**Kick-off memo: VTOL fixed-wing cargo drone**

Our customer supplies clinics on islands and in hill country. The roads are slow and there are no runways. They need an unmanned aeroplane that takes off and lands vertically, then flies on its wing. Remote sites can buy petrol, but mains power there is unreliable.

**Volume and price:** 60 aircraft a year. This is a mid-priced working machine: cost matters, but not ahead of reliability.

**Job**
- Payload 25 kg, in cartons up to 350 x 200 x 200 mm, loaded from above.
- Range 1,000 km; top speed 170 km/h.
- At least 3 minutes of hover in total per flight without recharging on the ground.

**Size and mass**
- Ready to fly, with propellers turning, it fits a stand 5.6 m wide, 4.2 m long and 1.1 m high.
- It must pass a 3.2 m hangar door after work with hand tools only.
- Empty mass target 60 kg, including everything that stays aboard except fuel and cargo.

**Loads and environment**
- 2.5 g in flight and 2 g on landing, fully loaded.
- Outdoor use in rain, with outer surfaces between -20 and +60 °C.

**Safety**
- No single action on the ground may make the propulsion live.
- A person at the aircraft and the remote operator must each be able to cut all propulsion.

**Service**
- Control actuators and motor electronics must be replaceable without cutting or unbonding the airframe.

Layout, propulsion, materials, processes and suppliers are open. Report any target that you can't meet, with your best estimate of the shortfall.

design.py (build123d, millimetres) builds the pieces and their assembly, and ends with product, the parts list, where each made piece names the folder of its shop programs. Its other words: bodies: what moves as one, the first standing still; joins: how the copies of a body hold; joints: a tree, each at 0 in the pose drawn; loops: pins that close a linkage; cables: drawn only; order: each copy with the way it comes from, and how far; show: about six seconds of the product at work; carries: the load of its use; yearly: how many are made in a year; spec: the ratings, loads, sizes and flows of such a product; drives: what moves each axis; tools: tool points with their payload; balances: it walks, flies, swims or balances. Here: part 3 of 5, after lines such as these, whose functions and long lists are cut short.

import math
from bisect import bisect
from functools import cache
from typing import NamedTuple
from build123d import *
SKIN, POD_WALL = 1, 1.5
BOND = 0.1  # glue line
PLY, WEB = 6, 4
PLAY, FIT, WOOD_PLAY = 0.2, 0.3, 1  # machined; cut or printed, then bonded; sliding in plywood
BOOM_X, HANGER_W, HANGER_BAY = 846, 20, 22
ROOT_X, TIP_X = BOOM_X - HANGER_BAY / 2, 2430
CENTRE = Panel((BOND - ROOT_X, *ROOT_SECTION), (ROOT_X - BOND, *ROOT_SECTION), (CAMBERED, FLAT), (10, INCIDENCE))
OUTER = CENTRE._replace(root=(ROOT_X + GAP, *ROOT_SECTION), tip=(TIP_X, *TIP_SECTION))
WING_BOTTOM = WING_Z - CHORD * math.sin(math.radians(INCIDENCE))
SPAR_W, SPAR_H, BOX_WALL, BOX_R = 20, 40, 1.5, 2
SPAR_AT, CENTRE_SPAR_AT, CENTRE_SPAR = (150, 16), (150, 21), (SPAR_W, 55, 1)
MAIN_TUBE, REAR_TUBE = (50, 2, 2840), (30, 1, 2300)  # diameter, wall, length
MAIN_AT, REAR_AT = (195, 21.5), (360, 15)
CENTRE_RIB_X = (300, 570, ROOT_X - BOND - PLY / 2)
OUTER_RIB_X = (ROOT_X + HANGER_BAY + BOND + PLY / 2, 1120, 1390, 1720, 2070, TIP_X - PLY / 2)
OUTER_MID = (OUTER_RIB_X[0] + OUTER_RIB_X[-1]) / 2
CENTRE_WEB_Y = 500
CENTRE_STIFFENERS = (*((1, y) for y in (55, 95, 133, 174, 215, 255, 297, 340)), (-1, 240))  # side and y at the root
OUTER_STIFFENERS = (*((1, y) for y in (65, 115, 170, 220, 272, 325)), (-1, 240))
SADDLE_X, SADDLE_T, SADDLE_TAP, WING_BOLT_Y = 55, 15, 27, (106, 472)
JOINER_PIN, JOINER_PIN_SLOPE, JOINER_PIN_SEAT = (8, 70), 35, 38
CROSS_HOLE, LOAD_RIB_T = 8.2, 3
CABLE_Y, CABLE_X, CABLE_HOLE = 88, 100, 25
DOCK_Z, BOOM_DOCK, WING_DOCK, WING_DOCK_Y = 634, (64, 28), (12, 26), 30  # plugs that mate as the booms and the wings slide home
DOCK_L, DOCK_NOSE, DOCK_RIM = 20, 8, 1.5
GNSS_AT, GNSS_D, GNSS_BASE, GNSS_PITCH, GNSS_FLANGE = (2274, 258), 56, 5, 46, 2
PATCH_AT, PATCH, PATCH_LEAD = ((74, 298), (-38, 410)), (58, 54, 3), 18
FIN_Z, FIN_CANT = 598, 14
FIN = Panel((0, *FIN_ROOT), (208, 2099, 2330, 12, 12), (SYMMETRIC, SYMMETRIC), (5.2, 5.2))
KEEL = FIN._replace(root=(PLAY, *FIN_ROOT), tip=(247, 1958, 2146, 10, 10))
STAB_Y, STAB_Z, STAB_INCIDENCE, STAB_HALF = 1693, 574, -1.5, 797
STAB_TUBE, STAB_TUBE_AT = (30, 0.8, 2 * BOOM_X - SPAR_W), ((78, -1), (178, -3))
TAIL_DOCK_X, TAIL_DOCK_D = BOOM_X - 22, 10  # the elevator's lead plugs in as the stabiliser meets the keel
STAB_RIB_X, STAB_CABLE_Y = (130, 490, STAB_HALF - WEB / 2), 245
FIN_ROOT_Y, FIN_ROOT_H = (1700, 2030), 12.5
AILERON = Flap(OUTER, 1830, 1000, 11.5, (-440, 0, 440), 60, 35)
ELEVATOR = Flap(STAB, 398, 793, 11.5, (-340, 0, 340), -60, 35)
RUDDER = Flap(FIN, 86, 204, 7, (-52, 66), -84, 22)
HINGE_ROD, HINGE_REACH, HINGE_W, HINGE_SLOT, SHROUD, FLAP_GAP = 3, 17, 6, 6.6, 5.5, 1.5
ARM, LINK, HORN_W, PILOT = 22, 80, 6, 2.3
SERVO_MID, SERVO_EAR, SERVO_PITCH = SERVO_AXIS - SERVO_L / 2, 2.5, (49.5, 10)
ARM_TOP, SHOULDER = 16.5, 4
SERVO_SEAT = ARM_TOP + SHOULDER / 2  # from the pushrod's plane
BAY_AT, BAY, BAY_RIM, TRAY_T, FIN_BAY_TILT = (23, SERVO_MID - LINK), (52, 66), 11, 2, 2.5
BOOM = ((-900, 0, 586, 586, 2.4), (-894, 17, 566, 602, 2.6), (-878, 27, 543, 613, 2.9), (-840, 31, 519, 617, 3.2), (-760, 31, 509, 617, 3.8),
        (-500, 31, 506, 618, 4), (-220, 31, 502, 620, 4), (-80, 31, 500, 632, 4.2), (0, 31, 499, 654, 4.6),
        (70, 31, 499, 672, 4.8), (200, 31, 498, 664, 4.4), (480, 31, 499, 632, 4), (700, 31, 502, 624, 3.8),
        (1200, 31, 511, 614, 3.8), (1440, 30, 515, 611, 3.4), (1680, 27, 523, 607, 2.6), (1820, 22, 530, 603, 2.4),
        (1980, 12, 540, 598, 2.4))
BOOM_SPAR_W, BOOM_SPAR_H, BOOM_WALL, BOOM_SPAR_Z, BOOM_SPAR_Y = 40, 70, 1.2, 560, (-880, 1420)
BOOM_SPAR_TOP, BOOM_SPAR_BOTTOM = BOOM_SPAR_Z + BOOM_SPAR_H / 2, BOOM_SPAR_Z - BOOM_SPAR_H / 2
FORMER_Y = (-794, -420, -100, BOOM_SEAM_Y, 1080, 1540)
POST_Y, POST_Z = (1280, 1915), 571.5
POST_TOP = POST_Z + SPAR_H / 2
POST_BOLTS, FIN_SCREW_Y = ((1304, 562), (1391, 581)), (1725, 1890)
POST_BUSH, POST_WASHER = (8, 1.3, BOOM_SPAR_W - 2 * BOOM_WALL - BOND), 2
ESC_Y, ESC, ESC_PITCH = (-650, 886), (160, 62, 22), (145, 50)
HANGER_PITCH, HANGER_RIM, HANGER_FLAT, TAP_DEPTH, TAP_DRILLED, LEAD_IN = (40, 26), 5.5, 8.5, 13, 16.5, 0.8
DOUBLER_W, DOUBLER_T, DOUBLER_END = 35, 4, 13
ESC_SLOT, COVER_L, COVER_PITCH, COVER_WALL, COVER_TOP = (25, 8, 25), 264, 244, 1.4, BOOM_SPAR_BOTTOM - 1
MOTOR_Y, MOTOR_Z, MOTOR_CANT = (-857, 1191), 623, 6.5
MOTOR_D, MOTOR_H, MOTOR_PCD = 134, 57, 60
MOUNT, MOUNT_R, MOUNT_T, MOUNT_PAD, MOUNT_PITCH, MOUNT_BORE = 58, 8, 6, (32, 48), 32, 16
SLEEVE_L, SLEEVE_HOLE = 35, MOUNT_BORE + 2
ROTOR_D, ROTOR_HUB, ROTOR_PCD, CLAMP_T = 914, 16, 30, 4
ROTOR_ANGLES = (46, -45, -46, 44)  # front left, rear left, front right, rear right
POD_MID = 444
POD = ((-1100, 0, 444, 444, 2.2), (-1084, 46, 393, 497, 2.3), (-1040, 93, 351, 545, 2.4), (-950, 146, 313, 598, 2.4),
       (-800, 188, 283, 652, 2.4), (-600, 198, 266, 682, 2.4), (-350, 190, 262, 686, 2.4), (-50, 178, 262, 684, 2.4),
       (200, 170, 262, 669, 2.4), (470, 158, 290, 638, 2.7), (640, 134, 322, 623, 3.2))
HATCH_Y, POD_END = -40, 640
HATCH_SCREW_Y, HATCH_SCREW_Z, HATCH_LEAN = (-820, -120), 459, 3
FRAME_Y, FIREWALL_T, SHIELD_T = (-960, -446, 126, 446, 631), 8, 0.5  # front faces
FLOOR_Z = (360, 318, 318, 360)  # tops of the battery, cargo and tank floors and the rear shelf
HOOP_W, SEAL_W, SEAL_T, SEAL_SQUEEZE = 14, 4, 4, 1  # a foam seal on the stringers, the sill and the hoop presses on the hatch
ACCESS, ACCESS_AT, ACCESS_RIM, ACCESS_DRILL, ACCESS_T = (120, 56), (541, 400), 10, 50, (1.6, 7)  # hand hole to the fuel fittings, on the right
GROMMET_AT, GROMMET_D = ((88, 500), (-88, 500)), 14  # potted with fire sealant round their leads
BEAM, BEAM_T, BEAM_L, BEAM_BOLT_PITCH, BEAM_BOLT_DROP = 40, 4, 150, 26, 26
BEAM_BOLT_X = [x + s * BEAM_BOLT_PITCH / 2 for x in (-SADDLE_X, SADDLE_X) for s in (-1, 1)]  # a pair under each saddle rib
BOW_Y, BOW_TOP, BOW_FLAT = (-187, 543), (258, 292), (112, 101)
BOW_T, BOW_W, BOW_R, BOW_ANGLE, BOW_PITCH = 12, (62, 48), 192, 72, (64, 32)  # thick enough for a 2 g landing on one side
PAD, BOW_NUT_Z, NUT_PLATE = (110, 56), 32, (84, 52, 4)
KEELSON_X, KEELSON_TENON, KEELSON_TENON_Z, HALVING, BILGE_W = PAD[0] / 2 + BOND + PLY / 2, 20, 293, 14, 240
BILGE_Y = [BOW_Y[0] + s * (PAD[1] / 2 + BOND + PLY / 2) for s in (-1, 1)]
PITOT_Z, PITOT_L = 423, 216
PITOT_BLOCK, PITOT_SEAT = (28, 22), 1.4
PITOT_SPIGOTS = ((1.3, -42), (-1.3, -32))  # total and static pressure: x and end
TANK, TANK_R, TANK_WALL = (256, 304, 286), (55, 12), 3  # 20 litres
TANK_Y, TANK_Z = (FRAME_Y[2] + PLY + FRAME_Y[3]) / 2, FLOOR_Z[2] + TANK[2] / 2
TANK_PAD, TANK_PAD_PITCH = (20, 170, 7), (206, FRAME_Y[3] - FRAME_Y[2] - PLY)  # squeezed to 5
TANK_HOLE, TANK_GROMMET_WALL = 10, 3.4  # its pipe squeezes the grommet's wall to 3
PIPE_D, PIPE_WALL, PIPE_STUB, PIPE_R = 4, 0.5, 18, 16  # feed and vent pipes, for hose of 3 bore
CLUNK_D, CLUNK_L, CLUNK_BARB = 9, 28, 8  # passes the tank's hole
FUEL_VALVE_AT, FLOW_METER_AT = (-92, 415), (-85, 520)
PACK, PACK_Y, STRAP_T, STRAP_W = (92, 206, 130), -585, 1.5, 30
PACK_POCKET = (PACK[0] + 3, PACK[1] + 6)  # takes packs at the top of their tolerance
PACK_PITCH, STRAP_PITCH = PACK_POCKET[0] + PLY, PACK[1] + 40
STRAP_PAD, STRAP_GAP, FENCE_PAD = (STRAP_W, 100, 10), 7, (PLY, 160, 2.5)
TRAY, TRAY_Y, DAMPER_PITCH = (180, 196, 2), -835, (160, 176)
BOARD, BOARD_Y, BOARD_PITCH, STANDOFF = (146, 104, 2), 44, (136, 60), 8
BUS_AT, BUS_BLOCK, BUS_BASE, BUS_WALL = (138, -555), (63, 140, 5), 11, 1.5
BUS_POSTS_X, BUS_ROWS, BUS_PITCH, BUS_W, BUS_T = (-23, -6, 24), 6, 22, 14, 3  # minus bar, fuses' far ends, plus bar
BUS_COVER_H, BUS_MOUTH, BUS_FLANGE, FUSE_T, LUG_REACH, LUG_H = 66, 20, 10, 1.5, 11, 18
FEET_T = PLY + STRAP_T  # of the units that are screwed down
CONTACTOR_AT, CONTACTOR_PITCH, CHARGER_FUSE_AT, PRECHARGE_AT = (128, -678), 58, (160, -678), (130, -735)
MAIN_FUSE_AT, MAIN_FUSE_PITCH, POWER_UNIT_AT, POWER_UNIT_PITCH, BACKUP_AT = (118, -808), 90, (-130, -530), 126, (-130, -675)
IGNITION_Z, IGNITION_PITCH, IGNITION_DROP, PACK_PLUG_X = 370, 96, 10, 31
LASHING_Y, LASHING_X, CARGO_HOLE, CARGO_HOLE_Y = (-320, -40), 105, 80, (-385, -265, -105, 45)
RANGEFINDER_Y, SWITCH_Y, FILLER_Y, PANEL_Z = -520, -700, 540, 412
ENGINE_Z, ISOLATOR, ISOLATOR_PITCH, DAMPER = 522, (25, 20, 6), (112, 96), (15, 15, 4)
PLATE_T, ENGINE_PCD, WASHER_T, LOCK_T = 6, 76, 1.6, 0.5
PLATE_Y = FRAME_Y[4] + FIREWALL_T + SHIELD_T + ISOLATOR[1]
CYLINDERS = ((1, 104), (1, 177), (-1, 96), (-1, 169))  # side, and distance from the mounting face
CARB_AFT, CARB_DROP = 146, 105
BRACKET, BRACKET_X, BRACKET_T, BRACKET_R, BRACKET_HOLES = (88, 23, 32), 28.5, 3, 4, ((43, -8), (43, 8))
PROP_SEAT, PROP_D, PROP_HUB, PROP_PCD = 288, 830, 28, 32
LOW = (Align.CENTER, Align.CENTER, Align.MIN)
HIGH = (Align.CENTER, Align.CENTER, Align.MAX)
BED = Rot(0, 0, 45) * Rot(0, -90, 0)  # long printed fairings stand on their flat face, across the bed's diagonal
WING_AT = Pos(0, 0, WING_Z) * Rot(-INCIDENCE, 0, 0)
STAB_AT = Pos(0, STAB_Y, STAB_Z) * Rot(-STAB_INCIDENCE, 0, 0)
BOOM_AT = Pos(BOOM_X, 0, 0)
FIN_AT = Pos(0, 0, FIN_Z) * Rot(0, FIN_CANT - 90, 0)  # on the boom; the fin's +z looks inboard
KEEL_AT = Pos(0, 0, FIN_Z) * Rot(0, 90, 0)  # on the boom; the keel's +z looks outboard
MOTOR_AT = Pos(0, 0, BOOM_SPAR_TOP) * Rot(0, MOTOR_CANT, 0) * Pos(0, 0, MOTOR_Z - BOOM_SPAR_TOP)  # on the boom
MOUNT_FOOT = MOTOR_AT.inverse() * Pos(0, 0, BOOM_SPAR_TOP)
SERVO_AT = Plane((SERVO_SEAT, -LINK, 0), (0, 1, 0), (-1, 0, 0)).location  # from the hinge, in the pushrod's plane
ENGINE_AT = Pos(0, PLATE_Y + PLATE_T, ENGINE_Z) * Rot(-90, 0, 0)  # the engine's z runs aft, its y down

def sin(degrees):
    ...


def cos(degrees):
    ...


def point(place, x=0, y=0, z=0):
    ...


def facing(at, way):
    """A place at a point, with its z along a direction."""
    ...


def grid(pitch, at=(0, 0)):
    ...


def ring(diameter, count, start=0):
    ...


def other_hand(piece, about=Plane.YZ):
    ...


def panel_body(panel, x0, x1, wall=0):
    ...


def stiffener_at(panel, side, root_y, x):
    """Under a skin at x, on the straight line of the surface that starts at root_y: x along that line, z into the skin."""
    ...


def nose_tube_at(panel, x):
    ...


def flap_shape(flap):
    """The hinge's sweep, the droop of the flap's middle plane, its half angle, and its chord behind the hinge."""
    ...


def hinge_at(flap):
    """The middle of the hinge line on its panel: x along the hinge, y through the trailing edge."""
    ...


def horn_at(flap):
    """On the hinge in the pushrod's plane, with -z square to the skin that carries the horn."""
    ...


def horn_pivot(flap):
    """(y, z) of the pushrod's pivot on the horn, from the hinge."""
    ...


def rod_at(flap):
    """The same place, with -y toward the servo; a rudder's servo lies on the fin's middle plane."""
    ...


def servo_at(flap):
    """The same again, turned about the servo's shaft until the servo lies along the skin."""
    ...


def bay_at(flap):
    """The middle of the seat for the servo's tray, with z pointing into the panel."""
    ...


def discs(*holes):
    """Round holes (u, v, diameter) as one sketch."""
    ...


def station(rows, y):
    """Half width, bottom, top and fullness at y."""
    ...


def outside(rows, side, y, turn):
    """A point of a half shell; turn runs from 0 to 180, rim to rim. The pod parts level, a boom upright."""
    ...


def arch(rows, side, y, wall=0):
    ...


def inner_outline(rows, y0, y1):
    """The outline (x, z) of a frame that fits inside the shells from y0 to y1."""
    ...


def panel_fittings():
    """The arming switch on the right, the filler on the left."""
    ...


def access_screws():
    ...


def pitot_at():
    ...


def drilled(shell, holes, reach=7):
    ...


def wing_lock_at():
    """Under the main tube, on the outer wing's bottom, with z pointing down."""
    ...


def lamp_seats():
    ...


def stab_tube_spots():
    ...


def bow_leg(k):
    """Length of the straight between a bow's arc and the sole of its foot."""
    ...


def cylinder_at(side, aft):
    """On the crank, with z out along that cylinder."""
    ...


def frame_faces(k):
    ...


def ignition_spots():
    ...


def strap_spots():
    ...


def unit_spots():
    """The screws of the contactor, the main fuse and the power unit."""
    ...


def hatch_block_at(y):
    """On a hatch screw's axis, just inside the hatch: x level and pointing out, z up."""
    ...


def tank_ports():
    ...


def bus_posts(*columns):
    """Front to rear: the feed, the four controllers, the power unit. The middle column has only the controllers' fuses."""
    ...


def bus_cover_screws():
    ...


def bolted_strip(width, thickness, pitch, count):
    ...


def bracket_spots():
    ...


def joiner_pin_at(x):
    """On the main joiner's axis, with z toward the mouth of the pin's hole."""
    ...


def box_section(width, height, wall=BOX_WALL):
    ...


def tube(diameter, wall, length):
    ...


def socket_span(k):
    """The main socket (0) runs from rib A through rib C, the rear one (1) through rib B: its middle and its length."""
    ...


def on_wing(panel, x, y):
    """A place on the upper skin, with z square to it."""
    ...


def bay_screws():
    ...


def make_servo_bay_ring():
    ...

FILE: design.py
@cache
def make_right_fin_servo_frame():
    """A bay ring on three walls that are bonded to the fin's inboard skin; the tray lies flush in the outboard one."""
    with BuildPart() as frame:
        with BuildSketch(Plane.XY.offset(5)):
            Rectangle(BAY[0] + BAY_RIM + 3, BAY[1] + BAY_RIM + 3)
            with Locations((3, 0)):  # open toward the root, for the lead
                Rectangle(BAY[0] + BAY_RIM + 3, BAY[1] + BAY_RIM - 3, mode=Mode.SUBTRACT)
            add(discs(*((*at, BAY_RIM - 1) for at in bay_screws())))
        extrude(amount=30)
        add(bay_at(RUDDER).inverse() * panel_body(FIN, 20, FIN.tip[0], SKIN + BOND), mode=Mode.INTERSECT)
        add(make_servo_bay_ring())
        extrude(discs(*((*at, PILOT) for at in bay_screws())), amount=10, mode=Mode.SUBTRACT)
    return frame.part


def make_left_fin_servo_frame():
    return other_hand(make_right_fin_servo_frame())


# ---------------------------------------------------------------- boom frames

def tube_centres():
    return [point(WING_AT, 0, *at) for at in (MAIN_AT, REAR_AT)]


def spar_top_screws():
    """y of the screws that go up from inside the boom spar: motor mounts first, then hangers."""
    seats = [(y, MOUNT_PITCH) for y in MOTOR_Y] + [(p.Y, pitch) for p, pitch in zip(tube_centres(), HANGER_PITCH)]
    return [y + s * pitch / 2 for y, pitch in seats for s in (-1, 1)]


def cover_screws():
    return [y + s * COVER_PITCH / 2 for y in ESC_Y for s in (-1, 1)]


def slot_holes():
    """The slots that the controllers go in by: the spar is too long for the mill, so they are rows of flat-bottomed plunges"""
    diameter, pitch, count = ESC_SLOT
    return [(0, y + pitch * (k - (count - 1) / 2), diameter) for y in ESC_Y for k in range(count)]


def boom_spar_holes():
    """(place on the outside, diameter)"""
    holes = [(Pos(0, y, BOOM_SPAR_TOP), 6.6) for y in spar_top_screws()]
    holes += [(Pos(0, y, BOOM_SPAR_TOP), d) for y, d in (*zip(MOTOR_Y, [SLEEVE_HOLE] * 2), (CABLE_Y, CABLE_HOLE))]
    holes += [(facing((0, y, BOOM_SPAR_BOTTOM), (0, 0, -1)), d) for d, row in ((12, spar_top_screws()[2:]), (6, cover_screws())) for y in row]
    across = [(*at, 3.4) for y in ESC_Y for at in grid(ESC_PITCH, (y, BOOM_SPAR_Z))] + [(*at, 5.3) for at in POST_BOLTS]
    return holes + [(facing((s * BOOM_SPAR_W / 2, y, z), (s, 0, 0)), d) for y, z, d in across for s in (1, -1)]


def make_boom_spar():
    front, rear = BOOM_SPAR_Y
    with BuildPart() as spar:
        extrude(Plane.XZ.offset(-rear) * Pos(0, BOOM_SPAR_Z) * box_section(BOOM_SPAR_W, BOOM_SPAR_H, BOOM_WALL), amount=rear - front)
        split(bisect_by=Plane((0, front, BOOM_SPAR_TOP), z_dir=(0, 1, 1)))
        extrude(Plane.XY.offset(BOOM_SPAR_BOTTOM) * discs(*slot_holes()), amount=BOOM_WALL, mode=Mode.SUBTRACT)
    return drilled(spar.part, boom_spar_holes())


def doubler(pitch, *holes):
    """Bonded under the spar's top wall, it spreads the pull of two screws to the side walls."""
    with BuildPart() as plate:
        with BuildSketch():
            RectangleRounded(DOUBLER_W, pitch + 2 * DOUBLER_END, 5)
            add(discs((0, -pitch / 2, 6.6), (0, pitch / 2, 6.6), *holes), mode=Mode.SUBTRACT)
        extrude(amount=-DOUBLER_T)
    return plate.part


def make_mount_doubler():
    return doubler(MOUNT_PITCH, (0, 0, SLEEVE_HOLE))


def make_main_doubler():
    return doubler(HANGER_PITCH[0])


def make_rear_doubler():
    return doubler(HANGER_PITCH[1])

def boom_belly(y, length, wall):
    """The lower part of a boom, about y."""
    sections = []
    for at in (y + length * k / 6 for k in range(-3, 4)):
        spots = [*arch(BOOM, 1, at, wall)[15:-1], outside(BOOM, 1, at, 180) + (0, 0, wall), *arch(BOOM, -1, at, wall)[-2:14:-1]]
        sections.append(Wire([Edge.make_three_point_arc(*spots[k:k + 3]) for k in range(0, len(spots) - 1, 2)]).close())
    return Pos(0, -y, -COVER_TOP) * Solid.make_loft(sections, ruled=True)


def boom_cover(y):
    """Closes the boom's belly under a motor controller; its rim is z = 0."""
    with BuildPart() as hollow:
        add(boom_belly(y, COVER_L + 2, COVER_WALL))
        with BuildSketch():
            Rectangle(COVER_WALL, COVER_L)  # a rib between the two bosses
            with GridLocations(1, COVER_L, 1, 2):
                SlotCenterToCenter(COVER_L - COVER_PITCH, 13, rotation=90)
        extrude(amount=40, both=True, mode=Mode.SUBTRACT)
    with BuildPart() as cover:
        add(boom_belly(y, COVER_L, 0))
        split(bisect_by=Plane.XY, keep=Keep.BOTTOM)
        add(hollow.part, mode=Mode.SUBTRACT)
        with Locations(*((0, s * COVER_PITCH / 2, -5) for s in (-1, 1))):
            Cylinder(4.5 / 2, 12, mode=Mode.SUBTRACT)
            Cylinder(9 / 2, 20, align=HIGH, mode=Mode.SUBTRACT)
    return cover.part


def make_fore_boom_cover():
    return boom_cover(ESC_Y[0])


def make_aft_boom_cover():
    return boom_cover(ESC_Y[1])


def tail_post_holes():
    """For the left post, whose inboard side is -x."""
    holes = [(facing((s * SPAR_W / 2, *at), (s, 0, 0)), POST_BUSH[0] + BOND) for at in POST_BOLTS for s in (1, -1)]
    holes += [(facing((s * SPAR_W / 2, *at), (s, 0, 0)), 10 if s > 0 else 5.5) for at in stab_tube_spots() for s in (1, -1)]
    return holes + [(Pos(0, y, POST_TOP), 6) for y in FIN_SCREW_Y]


@cache
def make_left_tail_post():
    with BuildPart() as post:
        extrude(Plane.XZ.offset(-POST_Y[1]) * Pos(0, POST_Z) * box_section(SPAR_W, SPAR_H), amount=POST_Y[1] - POST_Y[0])
    return drilled(post.part, tail_post_holes())


def make_right_tail_post():
    return other_hand(make_left_tail_post())


def make_tail_sleeve():
    with BuildPart() as sleeve:
        with BuildSketch(Plane.XZ.offset(-BOOM_SPAR_Y[1])):
            with Locations((0, BOOM_SPAR_Z)):
                RectangleRounded(BOOM_SPAR_W - 2 * BOOM_WALL - FIT, BOOM_SPAR_H - 2 * BOOM_WALL - FIT, 1.5)
            with Locations((0, POST_Z)):
                RectangleRounded(SPAR_W + FIT, SPAR_H + FIT, BOX_R, mode=Mode.SUBTRACT)
                with GridLocations((BOOM_SPAR_W + SPAR_W) / 2 - BOOM_WALL, 1, 2, 1):
                    SlotOverall(SPAR_H - 6, 4.5, rotation=90, mode=Mode.SUBTRACT)
            with Locations((0, BOOM_SPAR_Z - 21)):
                RectangleRounded(28, 16, 4, mode=Mode.SUBTRACT)
        extrude(amount=BOOM_SPAR_Y[1] - POST_Y[0])
        extrude(Plane.YZ * discs(*((*at, POST_BUSH[0] + FIT) for at in POST_BOLTS)), amount=BOOM_SPAR_W, both=True, mode=Mode.SUBTRACT)
    return sleeve.part


def make_post_core():
    """Backs the post's walls; the tail's leads run through its middle."""
    with BuildPart() as core:
        with BuildSketch(Plane.XZ.offset(-BOOM_SPAR_Y[1])):
            with Locations((0, POST_Z)):
                RectangleRounded(SPAR_W - 2 * BOX_WALL - FIT, SPAR_H - 2 * BOX_WALL - FIT, 1.5)
                Polygon((6.8, 0), (2.8, 4), (-2.8, 4), (-6.8, 0), (-2.8, -4), (2.8, -4), mode=Mode.SUBTRACT)
        extrude(amount=BOOM_SPAR_Y[1] - POST_Y[0])
        extrude(Plane.YZ * discs(*((*at, POST_BUSH[0] + FIT) for at in POST_BOLTS)), amount=SPAR_W, both=True, mode=Mode.SUBTRACT)
    return core.part


def make_post_bush():
    """Spans the boom spar from wall to wall through the post, so that the tail's bolts bear and clamp on metal only."""
    return tube(*POST_BUSH)


def make_plug_stand():
    """Bonded on the boom spar round its grommet, it carries the boom's plug."""
    with BuildPart() as stand:
        with BuildSketch(Plane.XZ):
            height = DOCK_Z - BOOM_DOCK[1] / 2 - BOOM_SPAR_TOP - BOND
            Polygon((0, 0), (DOUBLER_W / 2, 0), (DOUBLER_W / 2, 4), (DOCK_L / 2, 12), (DOCK_L / 2, height), (0, height), align=None)
            mirror(about=Plane.YZ)
        extrude(amount=BOOM_DOCK[0] / 2, both=True)
        with BuildSketch():
            RectangleRounded(DOCK_L - 3, CABLE_HOLE + 4, 3)
        extrude(amount=height, mode=Mode.SUBTRACT)
        with BuildSketch(Plane.YZ):
            Trapezoid(CABLE_HOLE + 12, 6, 45, align=(Align.CENTER, Align.MIN))
        extrude(amount=DOUBLER_W, both=True, mode=Mode.SUBTRACT)
    return stand.part


def boom_former(k):
    y = FORMER_Y[k]
    width, height, z = (BOOM_SPAR_W, BOOM_SPAR_H, BOOM_SPAR_Z) if y < BOOM_SPAR_Y[1] else (SPAR_W, SPAR_H, POST_Z)
    with BuildPart() as former:
        with BuildSketch(Plane.XZ):
            add(inner_outline(BOOM, y - PLY / 2, y + PLY / 2))
            with Locations((0, z)):
                RectangleRounded(width + FIT, height + FIT, BOX_R, mode=Mode.SUBTRACT)
        extrude(amount=PLY / 2, both=True)
    return former.part


def make_boom_former_a():
    return boom_former(0)


def make_boom_former_b():
    return boom_former(1)


def make_boom_former_c():
    return boom_former(2)


def make_boom_former_d():
    return boom_former(3)


def make_boom_former_e():
    return boom_former(4)


def make_boom_former_f():
    return boom_former(5)


def hanger(k):
    """An eye for a joiner tube, about the origin, on a foot that is screwed to the boom spar; the main one has flats for its cross bolt."""
    bore = (MAIN_TUBE, REAR_TUBE)[k][0] + PLAY
    radius, drop = (MAIN_TUBE, REAR_TUBE)[k][0] / 2 + HANGER_RIM, tube_centres()[k].Z - BOOM_SPAR_TOP
    with BuildPart() as piece:
        with BuildSketch() as outline:
            with Locations((0, radius)):
                Rectangle(2 * radius, radius + drop, align=(Align.CENTER, Align.MAX))
            fillet(outline.vertices().group_by(Axis.Y)[-1], radius - HANGER_FLAT)
            Circle(bore / 2, mode=Mode.SUBTRACT)
        extrude(amount=HANGER_W / 2, both=True)
        chamfer(piece.edges().filter_by(GeomType.CIRCLE).group_by(SortBy.LENGTH)[-1], LEAD_IN)
        with Locations(*(facing((s * HANGER_PITCH[k] / 2, -drop, 0), (0, -1, 0)) for s in (-1, 1))):
            Hole(6 / 2, TAP_DEPTH)
            Hole(5 / 2, TAP_DRILLED - 1.5)
        if k == 0:
            Cylinder(CROSS_HOLE / 2, 3 * radius, rotation=(0, 90, 0), mode=Mode.SUBTRACT)
    return piece.part


def make_main_hanger():
    return hanger(0)


def make_rear_hanger():
    return hanger(1)


def make_motor_mount():
    """The motor stands on z = 0; the pad's sloping foot leans it outward."""
    with BuildPart() as mount:
        with BuildSketch():
            RectangleRounded(MOUNT, MOUNT, MOUNT_R)
            with Locations(*ring(MOTOR_PCD, 4, 45)):
                Circle(5.5 / 2, mode=Mode.SUBTRACT)
        extrude(amount=-MOUNT_T)
        with BuildSketch():
            RectangleRounded(*MOUNT_PAD, MOUNT_R)
        extrude(amount=-40)
        split(bisect_by=Plane(MOUNT_FOOT))
        Hole(MOUNT_BORE / 2)
        with Locations(*(MOUNT_FOOT * Pos(0, s * MOUNT_PITCH / 2) for s in (-1, 1))):
            Cylinder(6 / 2, 2 * TAP_DEPTH, mode=Mode.SUBTRACT)
            Cylinder(5 / 2, 2 * (TAP_DRILLED - 1.5), mode=Mode.SUBTRACT)
    return mount.part


def clamp_plate(diameter, holes):
    with BuildPart() as plate:
        with BuildSketch():
            Circle(diameter / 2)
            add(discs((0, 0, 10.4), *holes), mode=Mode.SUBTRACT)
        extrude(amount=CLAMP_T)
    return plate.part


def make_rotor_clamp():
    return clamp_plate(42, [(*at, 4.5) for at in ring(ROTOR_PCD, 4, 45)])


def make_propeller_washer():
    return clamp_plate(54, [(*at, 5.5) for at in ring(PROP_PCD, 6)])


@cache
def make_left_fin_root():
    """Screwed and bonded on the tail post; the keel's skins are bonded to its lower half, the fin's to its upper."""
    front, rear = FIN_ROOT_Y
    with BuildPart() as upper:
        with Locations((0, (front + rear) / 2, FIN_Z - BOND)):
            Box(60, rear - front, FIN_ROOT_H + BOND, align=LOW)
        add(FIN_AT * panel_body(FIN, -10, 30, SKIN + BOND), mode=Mode.INTERSECT)
    with BuildPart() as root:
        with Locations((0, (front + rear) / 2, POST_TOP)):
            Box(60, rear - front, FIN_Z - BOND - POST_TOP, align=LOW)
        add(KEEL_AT * panel_body(KEEL, -2, 20, SKIN + BOND), mode=Mode.INTERSECT)
        add(upper.part)
        with BuildSketch(Plane.XY.offset(POST_TOP)):
            add(discs(*((0, y, 4.5) for y in FIN_SCREW_Y), (0, POST_Y[1] + 30, 12)))
            with Locations((0, sum(FIN_SCREW_Y) / 2)):
                SlotOverall(130, 22, rotation=90)
        extrude(amount=30, mode=Mode.SUBTRACT)
        with Locations(*((0, y, POST_TOP) for y in FIN_SCREW_Y)):  # for the rivet nuts' heads
            Cylinder(10 / 2, 1.2, align=LOW, mode=Mode.SUBTRACT)
    return root.part


def make_right_fin_root():
    return other_hand(make_left_fin_root())


# ---------------------------------------------------------------- bought equipment

def case(length, width, height, sockets=()):
    """A boxed unit that stands on z = 0, with plain sockets (x, y) in its lid."""
    with BuildPart() as unit:
        Box(length, width, height, align=LOW)
        fillet(unit.edges().filter_by(Axis.Z), 3)
        for at in sockets:
            with Locations((*at, height)):
                Box(12, 8, 6, mode=Mode.SUBTRACT)
    return unit.part


def footed(body, pitch):
    """A unit on two feet, which lie along y."""
    with BuildPart() as unit:
        with BuildSketch():
            SlotCenterToCenter(pitch, 14, rotation=90)
            with GridLocations(1, pitch, 1, 2):
                Circle(4.5 / 2, mode=Mode.SUBTRACT)
        extrude(amount=FEET_T)
        add(body)
    return unit.part


def turned(*outline):
    """A round piece from its outline (radius, z)."""
    with BuildPart() as piece:
        with BuildSketch(Plane.XZ):
            Polygon(*outline, align=None)
        revolve(axis=Axis.Z)
    return piece.part


def make_motor_controller():
    with BuildPart() as controller:
        add(case(*ESC))
        with Locations(*grid(ESC_PITCH)):
            Cylinder(3 / 2, 8, align=LOW, mode=Mode.SUBTRACT)
    return controller.part


def pack_plug_nose():
    with BuildSketch() as nose:
        Rectangle(12, 30)
        chamfer(nose.vertices().group_by(Axis.Y)[0], 3)  # key
    return nose.sketch


def make_lift_battery():
    with BuildPart() as pack:
        Box(*PACK, align=LOW)
        chamfer(pack.edges(), 2)
        extrude(Pos(PACK_PLUG_X, 0, PACK[2]) * pack_plug_nose(), amount=-14, mode=Mode.SUBTRACT)
    return pack.part


def make_pack_plug():
    with BuildPart() as plug:
        add(case(18, 36, 18))
        extrude(pack_plug_nose(), amount=-13)
    return plug.part


def make_avionics_battery():
    return case(46, 138, 26)


def make_autopilot():
    return case(60, 45, 22, [(-15, 14), (15, 14), (-15, -14), (15, -14)])


def make_telemetry_radio():
    return case(32, 56, 14, [(0, 18)])


def make_cellular_modem():
    return case(32, 56, 16, [(0, 18)])


def make_airspeed_sensor():
    return case(34, 20, 12, [(8, 0)])


def make_power_unit():
    with BuildPart() as body:
        add(case(42, 110, 90, [(0, y) for y in (-36, -12, 12, 36)]))
        with Locations((-21, 0, 6)):
            with GridLocations(1, 9, 1, 11):  # fins
                Box(20, 2, 70, align=LOW)
        with Locations((-34, 0, 41)):  # fan
            Box(10, 50, 50)
            Cylinder(22, 10, rotation=(0, 90, 0), align=HIGH, mode=Mode.SUBTRACT)
    return footed(body.part, POWER_UNIT_PITCH)


def make_ignition_unit():
    return footed(Pos(IGNITION_DROP, 0) * case(50, 80, 26, [(8, 0)]), IGNITION_PITCH)


def make_rangefinder():
    """Hangs under the battery floor and looks out through the belly."""
    with BuildPart() as unit:
        add(case(44, 34, 30))
        Cylinder(9, FLOOR_Z[0] - PLY - station(POD, RANGEFINDER_Y)[1] - 1, align=LOW)
    return unit.part


def make_contactor():
    with BuildPart() as body:
        Cylinder(21, 54, align=LOW)
        with GridLocations(1, 22, 1, 2):  # terminals in their boots
            Cylinder(8, 68, align=LOW)
    return footed(body.part, CONTACTOR_PITCH)


def make_precharge_unit():
    return case(46, 32, 24, [(-10, 0), (10, 0)])


def make_flow_meter():
    return case(24, 40, 22, [(0, 0)])


def make_charger_fuse():
    return case(14, 44, 16)


def make_main_fuse():
    return footed(case(28, 76, 30), MAIN_FUSE_PITCH)


def make_branch_fuse():
    with BuildPart() as fuse:
        add(bolted_strip(12, FUSE_T, BUS_POSTS_X[2] - BUS_POSTS_X[1], 2))
        Box(12.5, 15, 7, align=LOW)
    return fuse.part


def make_cable_lug():
    with BuildPart() as lug:
        with BuildSketch():
            SlotCenterPoint((0, LUG_REACH / 2 - 1), (0, 0), 12)
            Circle(6.6 / 2, mode=Mode.SUBTRACT)
        extrude(amount=BUS_T)
        with Locations((0, LUG_REACH)):
            Cylinder(3.9, LUG_H, align=LOW)
    return lug.part


def make_gnss_antenna():
    r = GNSS_D / 2
    with BuildPart() as antenna:
        add(turned((0, 0), (r, 0), (r, 4), (r - 4, 7), (16, 7), (15, 5.5), (12, 5.5), (10, 10), (0, 10)))
        with BuildSketch(Plane.XY.offset(GNSS_FLANGE)):  # a notch for each screw's head
            with Locations(*ring(GNSS_D, 2)):
                SlotCenterToCenter(GNSS_D - GNSS_PITCH, 10)
        extrude(amount=10, mode=Mode.SUBTRACT)
        with Locations(*ring(GNSS_PITCH, 2)):
            Hole(3.2 / 2)
    return antenna.part


def make_patch_antenna():
    return case(*PATCH)


def make_lamp():
    with BuildPart() as lamp:
        Cylinder(5, 6, align=HIGH)
        Cylinder(7, 8, align=LOW)
        fillet(lamp.edges().sort_by(Axis.Z)[-1], 5)
    return lamp.part


def make_pitot_tube():
    """Total pressure comes from its tip, static pressure from a cross hole; each has a spigot."""
    (total, total_end), (static, static_end) = PITOT_SPIGOTS
    with BuildPart() as probe:
        add(turned((0, -24), (3, -24), (3, PITOT_SEAT), (5, PITOT_SEAT), (5, PITOT_SEAT + 3), (3, PITOT_SEAT + 6), (3, 45), (2, 50), (2, PITOT_L - 3),
                   (1.3, PITOT_L), (1, PITOT_L), (1, PITOT_L - 20), (0, PITOT_L - 20)))
        for x, end, top in ((total, total_end, PITOT_L - 10), (static, static_end, PITOT_L - 38)):
            with Locations((x, 0, end)):
                Cylinder(1, -end, align=LOW)
                Cylinder(0.5, top - end, align=LOW, mode=Mode.SUBTRACT)
        with Locations((static, 0, PITOT_L - 40)):
            Cylinder(0.4, 6, rotation=(90, 0, 0), mode=Mode.SUBTRACT)
    return probe.part


def make_arming_switch():
    return turned((0, -26), (5, -26), (5, -10), (6, -10), (6, 0), (8.5, 0), (8.5, 2), (5, 3), (5, 6), (0, 6))


def make_filler_valve():
    return turned((1.2, -24), (2.2, -24), (2.2, -10), (6, -10), (6, 0), (9, 0), (8, 3), (1.2, 3))


def make_tank_nipple():
    """Its flange is spun on to the tank's wall; a cap nut grips the hose."""
    return turned((1.2, -12), (2.2, -12), (2.2, -5), (4.9, -4), (4.9, 0), (11, 0), (11, 3), (5, 3), (5, 6), (7, 6), (7, 16), (1.2, 16))


def make_fuel_clunk():
    """Its weight keeps the feed hose on the tank's floor; its sintered filter is drawn as a plain bore"""
    r, barb, end = CLUNK_D / 2, PIPE_D / 2, CLUNK_L + CLUNK_BARB
    return turned((1.2, 0), (r - 1, 0), (r, 1), (r, CLUNK_L - 1), (barb, CLUNK_L), (barb, end), (1.2, end))


def make_fuel_valve():
    """Its body lies on the firewall's cold side, z = 0; the threaded outlet passes through."""
    return turned((1.2, -48), (6, -48), (6, -36), (12, -36), (12, 0), (6, 0), (6, 14), (4.5, 14), (4.5, 24), (1.2, 24))


def make_lashing_strap():
    with BuildPart() as strap:
        with BuildSketch(Plane.XZ):
            with Locations((0, -PLY / 2)):
                RectangleRounded(2 * LASHING_X - 3.4, PLY + 2.6, 1.3)
                Rectangle(2 * LASHING_X - 5.9, PLY + BOND, mode=Mode.SUBTRACT)
            with Locations((40, 1)):  # cam buckle
                RectangleRounded(36, 10, 2, align=(Align.CENTER, Align.MIN))
        extrude(amount=25 / 2, both=True)
    return strap.part


def rubber_mount(diameter, height, thread):
    r, t = diameter / 2, thread / 2
    return turned((t, 0), (r, 0), (r, height), (t, height), (t, height - thread), (0, height - thread), (0, thread), (t, thread))


def make_lead_sleeve():
    return washer(MOUNT_BORE - 2, MOUNT_BORE - BOND, SLEEVE_L)


def grommet(diameter, grip, lip, wall=2):
    r = diameter / 2
    return turned((r - wall, -2), (r + lip - 1, -2), (r + lip, 0), (r, 0), (r, grip), (r + 3, grip), (r + 2, grip + 2), (r - wall, grip + 2))


def make_tank_grommet():
    return grommet(TANK_HOLE, TANK_WALL, 1.5, TANK_GROMMET_WALL)


def make_firewall_grommet():
    return grommet(GROMMET_D, FIREWALL_T + SHIELD_T, 3)


def make_spar_grommet():
    return grommet(CABLE_HOLE, BOOM_WALL, 1)


def connector(outline, male):
    """One half of a keyed blind-mate pair, whose faces meet on z = 0: the plug lies above, and its nose reaches into the socket."""
    with BuildSketch() as nose:
        add(outline)
        offset(amount=-DOCK_RIM - FIT * male)
        with Locations((0, outline.bounding_box().max.Y - DOCK_RIM)):  # key
            Circle(1 + FIT * male, mode=Mode.SUBTRACT)
    with BuildPart() as half:
        extrude(outline, amount=DOCK_L if male else -DOCK_L)
        extrude(nose.sketch, amount=male - DOCK_NOSE, mode=Mode.ADD if male else Mode.SUBTRACT)
    return half.part


def make_boom_plug():
    return connector(RectangleRounded(*BOOM_DOCK, 3), male=True)


def make_boom_receptacle():
    return connector(RectangleRounded(*BOOM_DOCK, 3), male=False)


def make_wing_plug():
    front = connector(RectangleRounded(*WING_DOCK, 3), male=True)
    with BuildPart() as plug:
        add(front)
        extrude(plug.faces().sort_by(Axis.Z)[-1], amount=10)
    return plug.part


def make_wing_receptacle():
    return connector(RectangleRounded(*WING_DOCK, 3), male=False)


def make_tail_plug():
    return connector(discs((0, 0, TAIL_DOCK_D)), male=True)


def make_tail_receptacle():
    return connector(discs((0, 0, TAIL_DOCK_D)), male=False)


def make_engine_isolator():
    return rubber_mount(*ISOLATOR)


def make_tray_damper():
    return rubber_mount(*DAMPER)


# ---------------------------------------------------------------- fasteners

SCREWS = {  # piece: standard, thread, length
    "Wing bolt": ("ISO4762", 8, 20), "Bow bolt": ("ISO4762", 6, 55), "Spar screw": ("ISO4762", 6, 16),
    "Firewall screw": ("ISO4762", 6, 16), "Isolator screw": ("ISO4762", 6, 12), "Terminal screw": ("ISO4762", 6, 20),
    "Motor screw": ("ISO4762", 5, 14), "Engine screw": ("ISO4762", 5, 14), "Propeller bolt": ("ISO4762", 5, 45),
    "Stabiliser screw": ("ISO4762", 5, 12), "Rotor screw": ("ISO7380", 4, 30), "Floor screw": ("ISO4762", 4, 16),
    "Bracket screw": ("ISO4762", 4, 8), "Damper screw": ("ISO7380", 4, 10), "Tray screw": ("ISO7380", 4, 6),
    "Controller screw": ("ISO4762", 3, 8), "Board screw": ("ISO4762", 3, 6), "Engine servo screw": ("ISO4762", 3, 6),
    "Beam bolt": ("ISO7380", 5, 20), "Post bolt": ("ISO7380", 5, 50), "Wing lock screw": ("ISO7380", 5, 16),
    "Hatch screw": ("ISO7380", 4, 8), "Servo screw": ("TAPPING", 2.9, 9.5), "Cover screw": ("TAPPING", 2.9, 9.5),
    "Fin screw": ("ISO7380", 4, 30), "Belly screw": ("ISO7380", 4, 16), "Boom bolt": ("ISO4762", 8, 75),
    "Antenna screw": ("ISO4762", 3, 6), "Panel screw": ("TAPPING", 2.9, 9.5),
}
CAP_HEADS = {3: (5.5, 2.5), 4: (7, 3), 5: (8.5, 4), 6: (10, 5), 8: (13, 6)}  # ISO 4762: head, key
BUTTON_KEYS = {4: 2.5, 5: 3}  # ISO 7380


@cache
def make_screw(standard, d, length):
    head, height = (CAP_HEADS[d][0], d) if standard == "ISO4762" else (1.9 * d, (0.55 if standard == "ISO7380" else 0.83) * d)
    edge = 0.1 * d if standard == "ISO4762" else 0.4 * d
    tip, taper = (0.1 * d, 0.8 * d) if standard == "TAPPING" else (0.4 * d, 0.1 * d)
    with BuildPart() as screw:
        add(turned((0, -length), (tip, -length), (d / 2, taper - length), (d / 2, 0), (head / 2, 0), (head / 2, height), (0, height)))
        fillet(screw.edges().filter_by(GeomType.CIRCLE).sort_by(Axis.Z)[-1], edge)
        with BuildSketch(Plane.XY.offset(height)):
            if standard == "TAPPING":
                Rectangle(d, d / 4)
                Rectangle(d / 4, d)
            else:
                RegularPolygon((CAP_HEADS[d][1] if standard == "ISO4762" else BUTTON_KEYS[d]) / 2, 6, major_radius=False)
        extrude(amount=-0.55 * height, mode=Mode.SUBTRACT)
    return screw.part


def make_pivot_screw():
    with BuildPart() as screw:
        add(turned((0, -3.5), (1.5, -3.5), (1.5, 0), (2, 0), (2, SHOULDER), (3.5, SHOULDER), (3.5, SHOULDER + 3), (0, SHOULDER + 3)))
        with BuildSketch(Plane.XY.offset(SHOULDER + 3)):
            RegularPolygon(1, 6, major_radius=False)
        extrude(amount=-2, mode=Mode.SUBTRACT)
    return screw.part


def nut(d, flats, height, collar=0):
    with BuildPart() as piece:
        with BuildSketch():
            RegularPolygon(flats / 2, 6, major_radius=False)
        extrude(amount=height)
        Cylinder(0.45 * flats, height + collar, align=LOW)
        Hole(d / 2)
    return piece.part


def make_bow_nut():
    return nut(6, 10, 5.2, 1.8)


def make_beam_nut():
    return nut(5, 8, 4.7, 1.5)


def make_post_nut():
    with BuildPart() as plate:
        with BuildSketch():
            SlotOverall(22, 12)
        extrude(amount=1)
        Cylinder(4, 6, align=LOW)
        Hole(5 / 2)
    return plate.part


def make_post_washer():
    return washer(5.3, 10, POST_WASHER)


def make_boom_nut():
    return nut(8, 13, 6.8, 2.4)


def make_standoff_nut():
    return nut(3, 5.5, 2.4)


def make_rivet_nut():
    """Its knurl, and the collar that folds out behind the wall, are left off"""
    return turned((2, -10), (2.6, -10), (3, -9.6), (3, 0), (4.5, 0), (4.5, 1), (2.35, 1), (2.35, -5.5), (2, -5.5))


def make_joiner_pin():
    r, length = JOINER_PIN[0] / 2, JOINER_PIN[1]
    return turned((0, 0), (r - 0.8, 0), (r, 0.8), (r, length - 0.8), (r - 0.8, length), (0, length))


def make_panel_nut():
    return nut(12, 14, 3)


def washer(bore, diameter, thickness):
    return turned((bore / 2, 0), (diameter / 2, 0), (diameter / 2, thickness), (bore / 2, thickness))


def make_firewall_washer():
    return washer(6.4, 12, WASHER_T)


def make_isolator_washer():
    return washer(6.4, 12, LOCK_T)


def make_damper_washer():
    return washer(4.3, 9, LOCK_T)


def make_tee_nut():
    return turned((2, -5), (2.75, -5), (2.75, 0), (7.5, 0), (7.5, 1), (2, 1))  # without its prongs


def insert(d, length):
    return turned((d / 2, -length), (d / 2 + 0.5, -length), (d / 2 + 0.5, 0), (d / 2, 0))


def make_horn_insert():
    return insert(3, 4)


def make_antenna_insert():
    return insert(3, 4)


def make_hatch_insert():
    return insert(4, 6)


def make_wing_lock_insert():
    return insert(5, 8)


def make_terminal_nut():
    return nut(6, 10, 5.2)


def make_block_washer():
    return washer(6.4, 12, WASHER_T)


def make_terminal_washer():
    return washer(6.4, 12, LOCK_T)


def make_pitot_insert():
    return insert(6, 10)


def make_standoff():
    with BuildPart() as standoff:
        with BuildSketch():
            RegularPolygon(5.5 / 2, 6, major_radius=False)
        extrude(amount=STANDOFF)
        Cylinder(3 / 2, 5, align=HIGH)
        with Locations((0, 0, STANDOFF)):
            Hole(3 / 2, 6)
    return standoff.part


# ---------------------------------------------------------------- where the copies lie

def mirrored(place, axis="x"):
    """The place on the other side, for a piece that is symmetric along its own axis or is the mirrored piece."""
    plane = Plane(place)
    origin, x, z = (Vector(-v.X, v.Y, v.Z) for v in (plane.origin, plane.x_dir, plane.z_dir))
    return Plane(origin, -x if axis == "x" else x, -z if axis == "z" else z).location


def both(places, axis="x"):
    """The left copies, then the right ones."""
    pairs = [sorted((place, mirrored(place, axis)), key=lambda at: -at.position.X) for place in places]
    return [twins[side] for side in (0, 1) for twins in pairs]


def pattern(places, spots, z=0, turn=Location()):
    return [place * Pos(*at, z) * turn for place in places for at in spots]


DOWN = Rot(180, 0, 0)
FLAPS = (AILERON, ELEVATOR, RUDDER)
PANEL_PLACES = (WING_AT, STAB_AT, mirrored(BOOM_AT * FIN_AT, "z"))  # the rudder's drive is drawn for the right fin, with +z outboard
HINGES = [panel * hinge_at(flap) for panel, flap in zip(PANEL_PLACES, FLAPS)]
CARB = ENGINE_AT * Pos(-BRACKET_X - SERVO_SEAT, CARB_DROP, CARB_AFT) * Rot(90, 0, 0)
HORNS = [panel * horn_at(flap) for panel, flap in zip(PANEL_PLACES, FLAPS)] + [CARB]
RODS = [panel * rod_at(flap) for panel, flap in zip(PANEL_PLACES, FLAPS)] + [CARB]
SERVOS = [panel * servo_at(flap) * SERVO_AT for panel, flap in zip(PANEL_PLACES, FLAPS)] + [CARB * SERVO_AT]
LEVERS = [place * Pos(0, LINK) * SERVO_AT for place in HORNS]
PIVOTS = [horn_pivot(flap) for flap in FLAPS] + [(0, -ARM)]
HORN_PINS = [lever * Pos(y, -z, ARM_TOP) for lever, (y, z) in zip(LEVERS, PIVOTS)]
ARMS = [Pos(servo.position - place.position) * place for servo, place in zip(SERVOS, LEVERS)]
BAYS = [panel * bay_at(flap) for panel, flap in zip(PANEL_PLACES, FLAPS)]
MOTORS = both([BOOM_AT * Pos(0, y) * MOTOR_AT for y in MOTOR_Y], "y")
BELLS = [motor * Rot(0, 0, angle) for motor, angle in zip(MOTORS, ROTOR_ANGLES)]
CONTROLLERS = [BOOM_AT * Plane.YZ.location * Pos(y, BOOM_SPAR_Z, BOOM_WALL - BOOM_SPAR_W / 2) for y in ESC_Y]
TIP_AT = WING_AT * Pos(TIP_X + BOND, 0)
FAIRING_AT = STAB_AT * Pos(STAB_HALF + BOND, 0) * BED.inverse()
BOWS = [Pos(0, y, z) for y, z in zip(BOW_Y, BOW_TOP)]
BEAMS = [Pos(0, FRAME_Y[2], WING_BOTTOM) * DOWN, Pos(0, FRAME_Y[3] + PLY, WING_BOTTOM) * Rot(0, 180, 0)]
BEAM_BOLTS = [beam * Pos(x, -PLY, BEAM_BOLT_DROP) * Rot(90, 0, 0) for beam in BEAMS for x in BEAM_BOLT_X]
POST_BOLT_PLACES = [BOOM_AT * Plane((-BOOM_SPAR_W / 2, *at), (0, 1, 0), (-1, 0, 0)).location for at in POST_BOLTS]
SPAR_CEILING = BOOM_AT * Pos(0, 0, BOOM_SPAR_TOP - BOOM_WALL)
MAIN_EYE = BOOM_AT * Pos(tube_centres()[0])
BELLY_NUTS = pattern([BOOM_AT], [(0, y) for y in cover_screws()], BOOM_SPAR_BOTTOM, DOWN)
TUBE_ENDS = [STAB_AT * facing((STAB_TUBE[2] / 2, *at), (1, 0, 0)) for at in STAB_TUBE_AT]
DOCKS = {"Boom": Pos(BOOM_X - DOCK_L / 2, CABLE_Y, DOCK_Z) * Plane.YZ.location, "Wing": Pos(BOOM_X - DOCK_L / 2, WING_DOCK_Y, DOCK_Z) * Plane.YZ.location,
         "Tail": STAB_AT * Plane((TAIL_DOCK_X, STAB_CABLE_Y, 0), (0, -1, 0), (-1, 0, 0)).location}
HATCH_INSERTS = [hatch_block_at(y) * Rot(0, 90 - HATCH_LEAN, 0) for y in HATCH_SCREW_Y]
FITTINGS = [place * Pos(0, 0, BOND / 2) for place in panel_fittings()]
VALVE_AT = facing((FUEL_VALVE_AT[0], FRAME_Y[4], FUEL_VALVE_AT[1]), (0, 1, 0))
IGNITION_SEATS = [facing((x, FRAME_Y[4], z), (0, 1, 0)) for x, z in ignition_spots()]
NOSE_FLOOR = Pos(0, 0, FLOOR_Z[0])
TRAY_AT = NOSE_FLOOR * Pos(0, TRAY_Y, DAMPER[1] + TRAY[2])  # its top
BOARD_AT = TRAY_AT * Pos(0, BOARD_Y, STANDOFF)
PACKS = [NOSE_FLOOR * Pos(s * PACK_PITCH / 2, PACK_Y) for s in (1, -1)]
PACK_FACES = [Pos(0, 0, PACK[2]), *(Pos(0, s * PACK[1] / 2, PACK[2] / 2 + PLY / 2) * Rot(-90 * s, 0, 0) for s in (1, -1))]
BUS_SEAT = NOSE_FLOOR * Pos(*BUS_AT, BUS_BASE)
BUS_TOP = BUS_SEAT * Pos(0, 0, BUS_BLOCK[2])
BAR_LUGS = bus_posts(0) + bus_posts(2)[::BUS_ROWS - 1]  # one lug on each screw
TERMINALS = pattern([BUS_TOP], BAR_LUGS, 2 * BUS_T) + pattern([BUS_TOP], bus_posts(1) + bus_posts(2)[1:-1], BUS_T + FUSE_T)
TANK_AT = Pos(0, TANK_Y, TANK_Z)
FEED_PORT, FILL_PORT, VENT_PORT = (TANK_AT * port for port in tank_ports())
FIREWALL_FRONT = FRAME_Y[4] - PLATE_Y - PLATE_T  # along the engine's axis
ISOLATOR_SEATS = pattern([ENGINE_AT * Pos(0, 0, FIREWALL_FRONT - WASHER_T) * DOWN, ENGINE_AT], grid(ISOLATOR_PITCH))
DAMPER_SEATS = pattern([NOSE_FLOOR * Pos(0, TRAY_Y, -PLY) * DOWN, TRAY_AT], grid(DAMPER_PITCH))
AILERON_WEB_SHIFT = ((TIP_X + OUTER_RIB_X[0] - PLY / 2) / 2 - point(HINGES[0], 0, -HINGE_REACH - WEB / 2).X) / cos(flap_shape(AILERON)[0])

HANDED = {
    "upper skin": WING_AT, "lower skin": WING_AT, "wing tip": TIP_AT * BED.inverse(), "tail fairing": FAIRING_AT,
    "fore outer shell": BOOM_AT, "fore inner shell": BOOM_AT, "aft outer shell": BOOM_AT, "aft inner shell": BOOM_AT,
    "fin outer skin": BOOM_AT * FIN_AT, "fin inner skin": BOOM_AT * FIN_AT, "fin root": BOOM_AT, "tail post": BOOM_AT,
    "keel outer skin": BOOM_AT * KEEL_AT, "keel inner skin": BOOM_AT * KEEL_AT, "fin servo frame": mirrored(BAYS[2]),
}
FRAMES = ("Nose frame", "Cargo frame", "Main frame", "Rear frame", "Firewall")
FLOORS = ("Battery floor", "Cargo floor", "Tank floor", "Rear shelf")
WING_RIBS = [f"Wing rib {letter}" for letter in "ABCDEF"]
DOUBLERS = ("Mount doubler", "Main doubler", "Rear doubler")
FORMERS = [f"Boom former {letter}" for letter in "ABCDEF"]
PLACES = {
    **{f"Left {name}": [place] for name, place in HANDED.items()},
    **{f"Right {name}": [mirrored(place)] for name, place in HANDED.items()},
    # pod
    **{name: [Location()] for name in ("Hull", "Hatch", "Deck", "Air scoop", "Access frame", "Access panel")},
    **{name: [Pos(0, y, 0)] for name, y in zip(FRAMES, FRAME_Y)},
    **{name: [Pos(0, 0, z)] for name, z in zip(FLOORS, FLOOR_Z)},
    **{f"{end} {name}": [place] for end, place in zip(("Front", "Rear"), BOWS) for name in ("bow", "saddle", "hardpoint")},
    "Heat shield": [Pos(0, frame_faces(4)[1], 0)],
    "Firewall grommet": [facing((x, FRAME_Y[4], z), (0, 1, 0)) for x, z in GROMMET_AT],
    "Stringer": both([Pos(0, 0, POD_MID)], "z"),
    "Foot": both([Pos(BOW_FLAT[k] + BOW_R * sin(BOW_ANGLE) + bow_leg(k) * cos(BOW_ANGLE), BOW_Y[k]) for k in (0, 1)], "y"),
    "Bow bolt": pattern(BOWS, grid(BOW_PITCH), -BOW_T, DOWN),
    "Bow nut": pattern(BOWS, grid(BOW_PITCH), BOW_NUT_Z),
    "Nut plate": [bow * Pos(0, 0, BOW_NUT_Z) for bow in BOWS],
    "Keelson": both([Pos(KEELSON_X, 0)]),
    "Bilge former": [Pos(0, y) for y in BILGE_Y],
    "Nose sill": [Pos(0, 0, POD_MID)],
    "Sill seal": both([Pos(0, 0, POD_MID + (PLY + SEAL_T) / 2)], "z"),
    "Hatch hoop": [Pos(0, HATCH_Y)],
    "Hoop seal": [Pos(0, HATCH_Y - SEAL_T)],
    "Panel screw": [place * Pos(0, 0, ACCESS_T[0]) for place in access_screws()] + pattern([BUS_SEAT], bus_cover_screws(), TRAY_T),
    "Wing beam": BEAMS,
    "Beam bolt": BEAM_BOLTS,
    "Beam nut": [bolt * Pos(0, 0, -PLY - BEAM_T) * DOWN for bolt in BEAM_BOLTS],
    "Wing bolt": pattern(BEAMS, [(-SADDLE_X, BEAM / 2), (SADDLE_X, BEAM / 2)], BEAM_T),
    "Hatch block": both([hatch_block_at(y) for y in HATCH_SCREW_Y], "y"),
    "Hatch insert": both(HATCH_INSERTS),
    "Hatch screw": both([place * Pos(0, 0, POD_WALL + BOND) for place in HATCH_INSERTS]),
    "Pitot block": [pitot_at()],
    "Pitot insert": [pitot_at() * Pos(0, 0, -PITOT_BLOCK[1]) * DOWN],
    "Pitot tube": [pitot_at()],
    "Arming switch": FITTINGS[:1],
    "Filler valve": FITTINGS[1:],
    "Panel nut": [place * Pos(0, 0, -POD_WALL - PLAY) * DOWN for place in FITTINGS] + [VALVE_AT * Pos(0, 0, FIREWALL_T + SHIELD_T)],
    "Lashing strap": [Pos(0, y, FLOOR_Z[1]) for y in LASHING_Y],
    "Fuel tank": [TANK_AT],
    "Tank nipple": [FILL_PORT],
    "Tank grommet": [port * Pos(0, 0, -TANK_WALL) for port in (FEED_PORT, VENT_PORT)],
    "Feed pipe": [Pos(FEED_PORT.position) * Rot(0, 0, 90)],
    "Vent pipe": [Pos(VENT_PORT.position)],
    "Fuel clunk": [facing((FEED_PORT.position.X, TANK_Y, FLOOR_Z[2] + TANK_WALL + CLUNK_D / 2), (0, 1, 0))],
    "Fuel valve": [VALVE_AT],
    "Flow meter": [Pos(*FLOW_METER_AT, FLOOR_Z[3])],
    "Tank pad": [TANK_AT * Pos(x, y) * Rot(90 if y > 0 else -90, 0, 0) for x, y in grid(TANK_PAD_PITCH)],
    # supply and avionics
    "Lift battery": PACKS,
    "Pack plug": [pack * Pos(PACK_PLUG_X, 0, PACK[2]) for pack in PACKS],
    "Battery strap": [pack * Pos(0, 0, PLY) * Rot(0, 0, 90) for pack in PACKS],
    "Strap pad": [pack * face * Pos(0, 0, STRAP_GAP - STRAP_PAD[2]) for pack in PACKS for face in PACK_FACES],
    "Battery fence": [NOSE_FLOOR * Pos(0, PACK_Y)],
    "Fence pad": [pack * Pos(s * PACK_POCKET[0] / 2, 0, PLY / 2) * Rot(0, -90 * s, 0) for pack in PACKS for s in (1, -1)],
    "Tee nut": pattern([NOSE_FLOOR], strap_spots() + unit_spots(), -PLY, DOWN) + [seat * DOWN for seat in IGNITION_SEATS],
    "Floor screw": pattern([NOSE_FLOOR], strap_spots() + unit_spots(), FEET_T) + [seat * Pos(0, 0, FIREWALL_T + SHIELD_T + FEET_T) for seat in IGNITION_SEATS],
    "Contactor": [NOSE_FLOOR * Pos(*CONTACTOR_AT)],
    "Precharge unit": [NOSE_FLOOR * Pos(*PRECHARGE_AT)],
    **{name: [BUS_SEAT] for name in ("Bus base", "Bus cover")},
    "Bus block": [BUS_TOP],
    "Bus bar": [BUS_TOP * Pos(x, 0) for x in BUS_POSTS_X[::2]],
    "Main fuse": [NOSE_FLOOR * Pos(*MAIN_FUSE_AT)],
    "Branch fuse": [BUS_TOP * Pos(sum(BUS_POSTS_X[1:]) / 2, y, BUS_T) * Rot(0, 0, 90) for _, y in bus_posts(1)],
    "Charger fuse": [NOSE_FLOOR * Pos(*CHARGER_FUSE_AT)],
    "Cable lug": pattern([BUS_TOP], BAR_LUGS, BUS_T) + pattern([BUS_TOP], bus_posts(1)),
    "Block washer": pattern([BUS_SEAT], bus_posts(), 0, DOWN),
    "Terminal nut": pattern([BUS_SEAT], bus_posts(), -WASHER_T, DOWN),
    "Terminal washer": TERMINALS,
    "Terminal screw": [seat * Pos(0, 0, LOCK_T) for seat in TERMINALS],
    "Avionics battery": [NOSE_FLOOR * Pos(*BACKUP_AT)],
    "Rangefinder": [NOSE_FLOOR * Pos(0, RANGEFINDER_Y, -PLY) * DOWN],
    "Tray damper": pattern([NOSE_FLOOR], grid(DAMPER_PITCH, (0, TRAY_Y))),
    "Damper washer": DAMPER_SEATS,
    "Damper screw": [seat * Pos(0, 0, LOCK_T) for seat in DAMPER_SEATS[:4]],
    "Avionics tray": [TRAY_AT * Pos(0, 0, -TRAY[2])],
    "Tray screw": [seat * Pos(0, 0, LOCK_T) for seat in DAMPER_SEATS[4:]],
    "Standoff nut": pattern([BOARD_AT], grid(BOARD_PITCH), -STANDOFF - TRAY[2], DOWN),
    "Standoff": pattern([BOARD_AT], grid(BOARD_PITCH), -STANDOFF),
    "Carrier board": [BOARD_AT],
    "Board screw": pattern([BOARD_AT], grid(BOARD_PITCH), BOARD[2]),
    "Autopilot": [TRAY_AT * Pos(0, -35)],
    "Telemetry radio": [TRAY_AT * Pos(-58, -42)],
    "Cellular modem": [TRAY_AT * Pos(58, -42)],
    "Airspeed sensor": [TRAY_AT * Pos(0, -82)],
    "Power unit": [NOSE_FLOOR * Pos(*POWER_UNIT_AT)],
    "Ignition unit": [Plane((0, frame_faces(4)[1] + SHIELD_T, IGNITION_Z), (0, 0, -1), (0, 1, 0)).location],
    # engine
    **{name: [ENGINE_AT] for name in ("Engine", "Crankshaft", "Engine plate")},
    "Plug cap": [ENGINE_AT * cylinder_at(*at) * Pos(0, 0, 136) for at in CYLINDERS],
    "Carburettor lever": both(LEVERS[3:]),
    "Engine screw": pattern([ENGINE_AT], ring(ENGINE_PCD, 6), -PLATE_T, DOWN),
    "Engine isolator": pattern([ENGINE_AT], grid(ISOLATOR_PITCH), -PLATE_T - ISOLATOR[1]),
    "Isolator washer": ISOLATOR_SEATS,
    "Isolator screw": [seat * Pos(0, 0, LOCK_T) for seat in ISOLATOR_SEATS[4:]],
    "Firewall washer": pattern([ENGINE_AT], grid(ISOLATOR_PITCH), FIREWALL_FRONT, DOWN),
    "Firewall screw": [seat * Pos(0, 0, LOCK_T) for seat in ISOLATOR_SEATS[:4]],
    "Servo bracket": both([ENGINE_AT * Pos(BRACKET_X, CARB_DROP)], "y"),
    "Bracket screw": pattern([ENGINE_AT], bracket_spots(), BRACKET_T),
    "Engine servo screw": both(pattern(SERVOS[3:], grid(SERVO_PITCH, (SERVO_MID, 0)), SERVO_EAR)),
    "Pusher propeller": [ENGINE_AT * Pos(0, 0, PROP_SEAT + PROP_HUB) * DOWN],
    "Propeller washer": [ENGINE_AT * Pos(0, 0, PROP_SEAT + PROP_HUB)],
    "Propeller bolt": pattern([ENGINE_AT], ring(PROP_PCD, 6), PROP_SEAT + PROP_HUB + CLAMP_T),
    # wing
    "Centre upper skin": [WING_AT],
    "Centre lower skin": [WING_AT],
    "Centre spar": [WING_AT * Pos(0, *CENTRE_SPAR_AT)],
    "Centre web": [WING_AT * Pos(0, CENTRE_WEB_Y)],
    "Centre rib": both([WING_AT * Pos(x, 0) for x in CENTRE_RIB_X[:-1]]),
    "Root rib": both([WING_AT * Pos(CENTRE_RIB_X[-1], 0)]),
    "Centre stiffener": [WING_AT * stiffener_at(CENTRE, *at, 0) for at in CENTRE_STIFFENERS],
    "Outer stiffener": both([WING_AT * stiffener_at(OUTER, *at, OUTER_MID) for at in OUTER_STIFFENERS], "y"),
    "Centre nose tube": [WING_AT * nose_tube_at(CENTRE, 0)],
    "Outer nose tube": both([WING_AT * nose_tube_at(OUTER, OUTER_MID)]),
    **{f"{name} socket": both([Pos(socket_span(k)[0], 0) * Pos(tube_centres()[k])], "y") for k, name in enumerate(("Main", "Rear"))},
    **{f"{name} {half}": both([place]) for name, place in DOCKS.items() for half in ("plug", "receptacle")},
    "Saddle rib": both([WING_AT * Pos(SADDLE_X, 0)]),
    "Main joiner": [Pos(tube_centres()[0])],
    "Joiner pin": both([WING_AT * joiner_pin_at(SADDLE_X) * Pos(0, 0, -JOINER_PIN[1] / 2)]),
    "Rear joiner": [Pos(tube_centres()[1])],
    "Patch antenna": [WING_AT * on_wing(CENTRE, *at) * Pos(0, 0, BOND / 2) for at in PATCH_AT],
    **{name: both([WING_AT * Pos(x, 0)]) for name, x in zip(WING_RIBS, OUTER_RIB_X)},
    "Outer spar": both([WING_AT * Pos(OUTER_MID, *SPAR_AT)]),
    "Aileron web": both([HINGES[0] * Pos(AILERON_WEB_SHIFT, 0)]),
    "Trailing rib": both([HINGES[0] * Pos(s * (AILERON.length / 2 + FLAP_GAP + WEB / 2), 0) for s in (-1, 1)]),
    "Wing lock block": both([WING_AT * wing_lock_at() * DOWN * Pos(0, 0, SKIN + BOND)]),
    "Wing lock insert": both([WING_AT * wing_lock_at() * Pos(0, 0, -SKIN - BOND)]),
    "Wing lock screw": both([WING_AT * wing_lock_at()]),
    "Lamp": both([TIP_AT * seat for seat in lamp_seats()]),
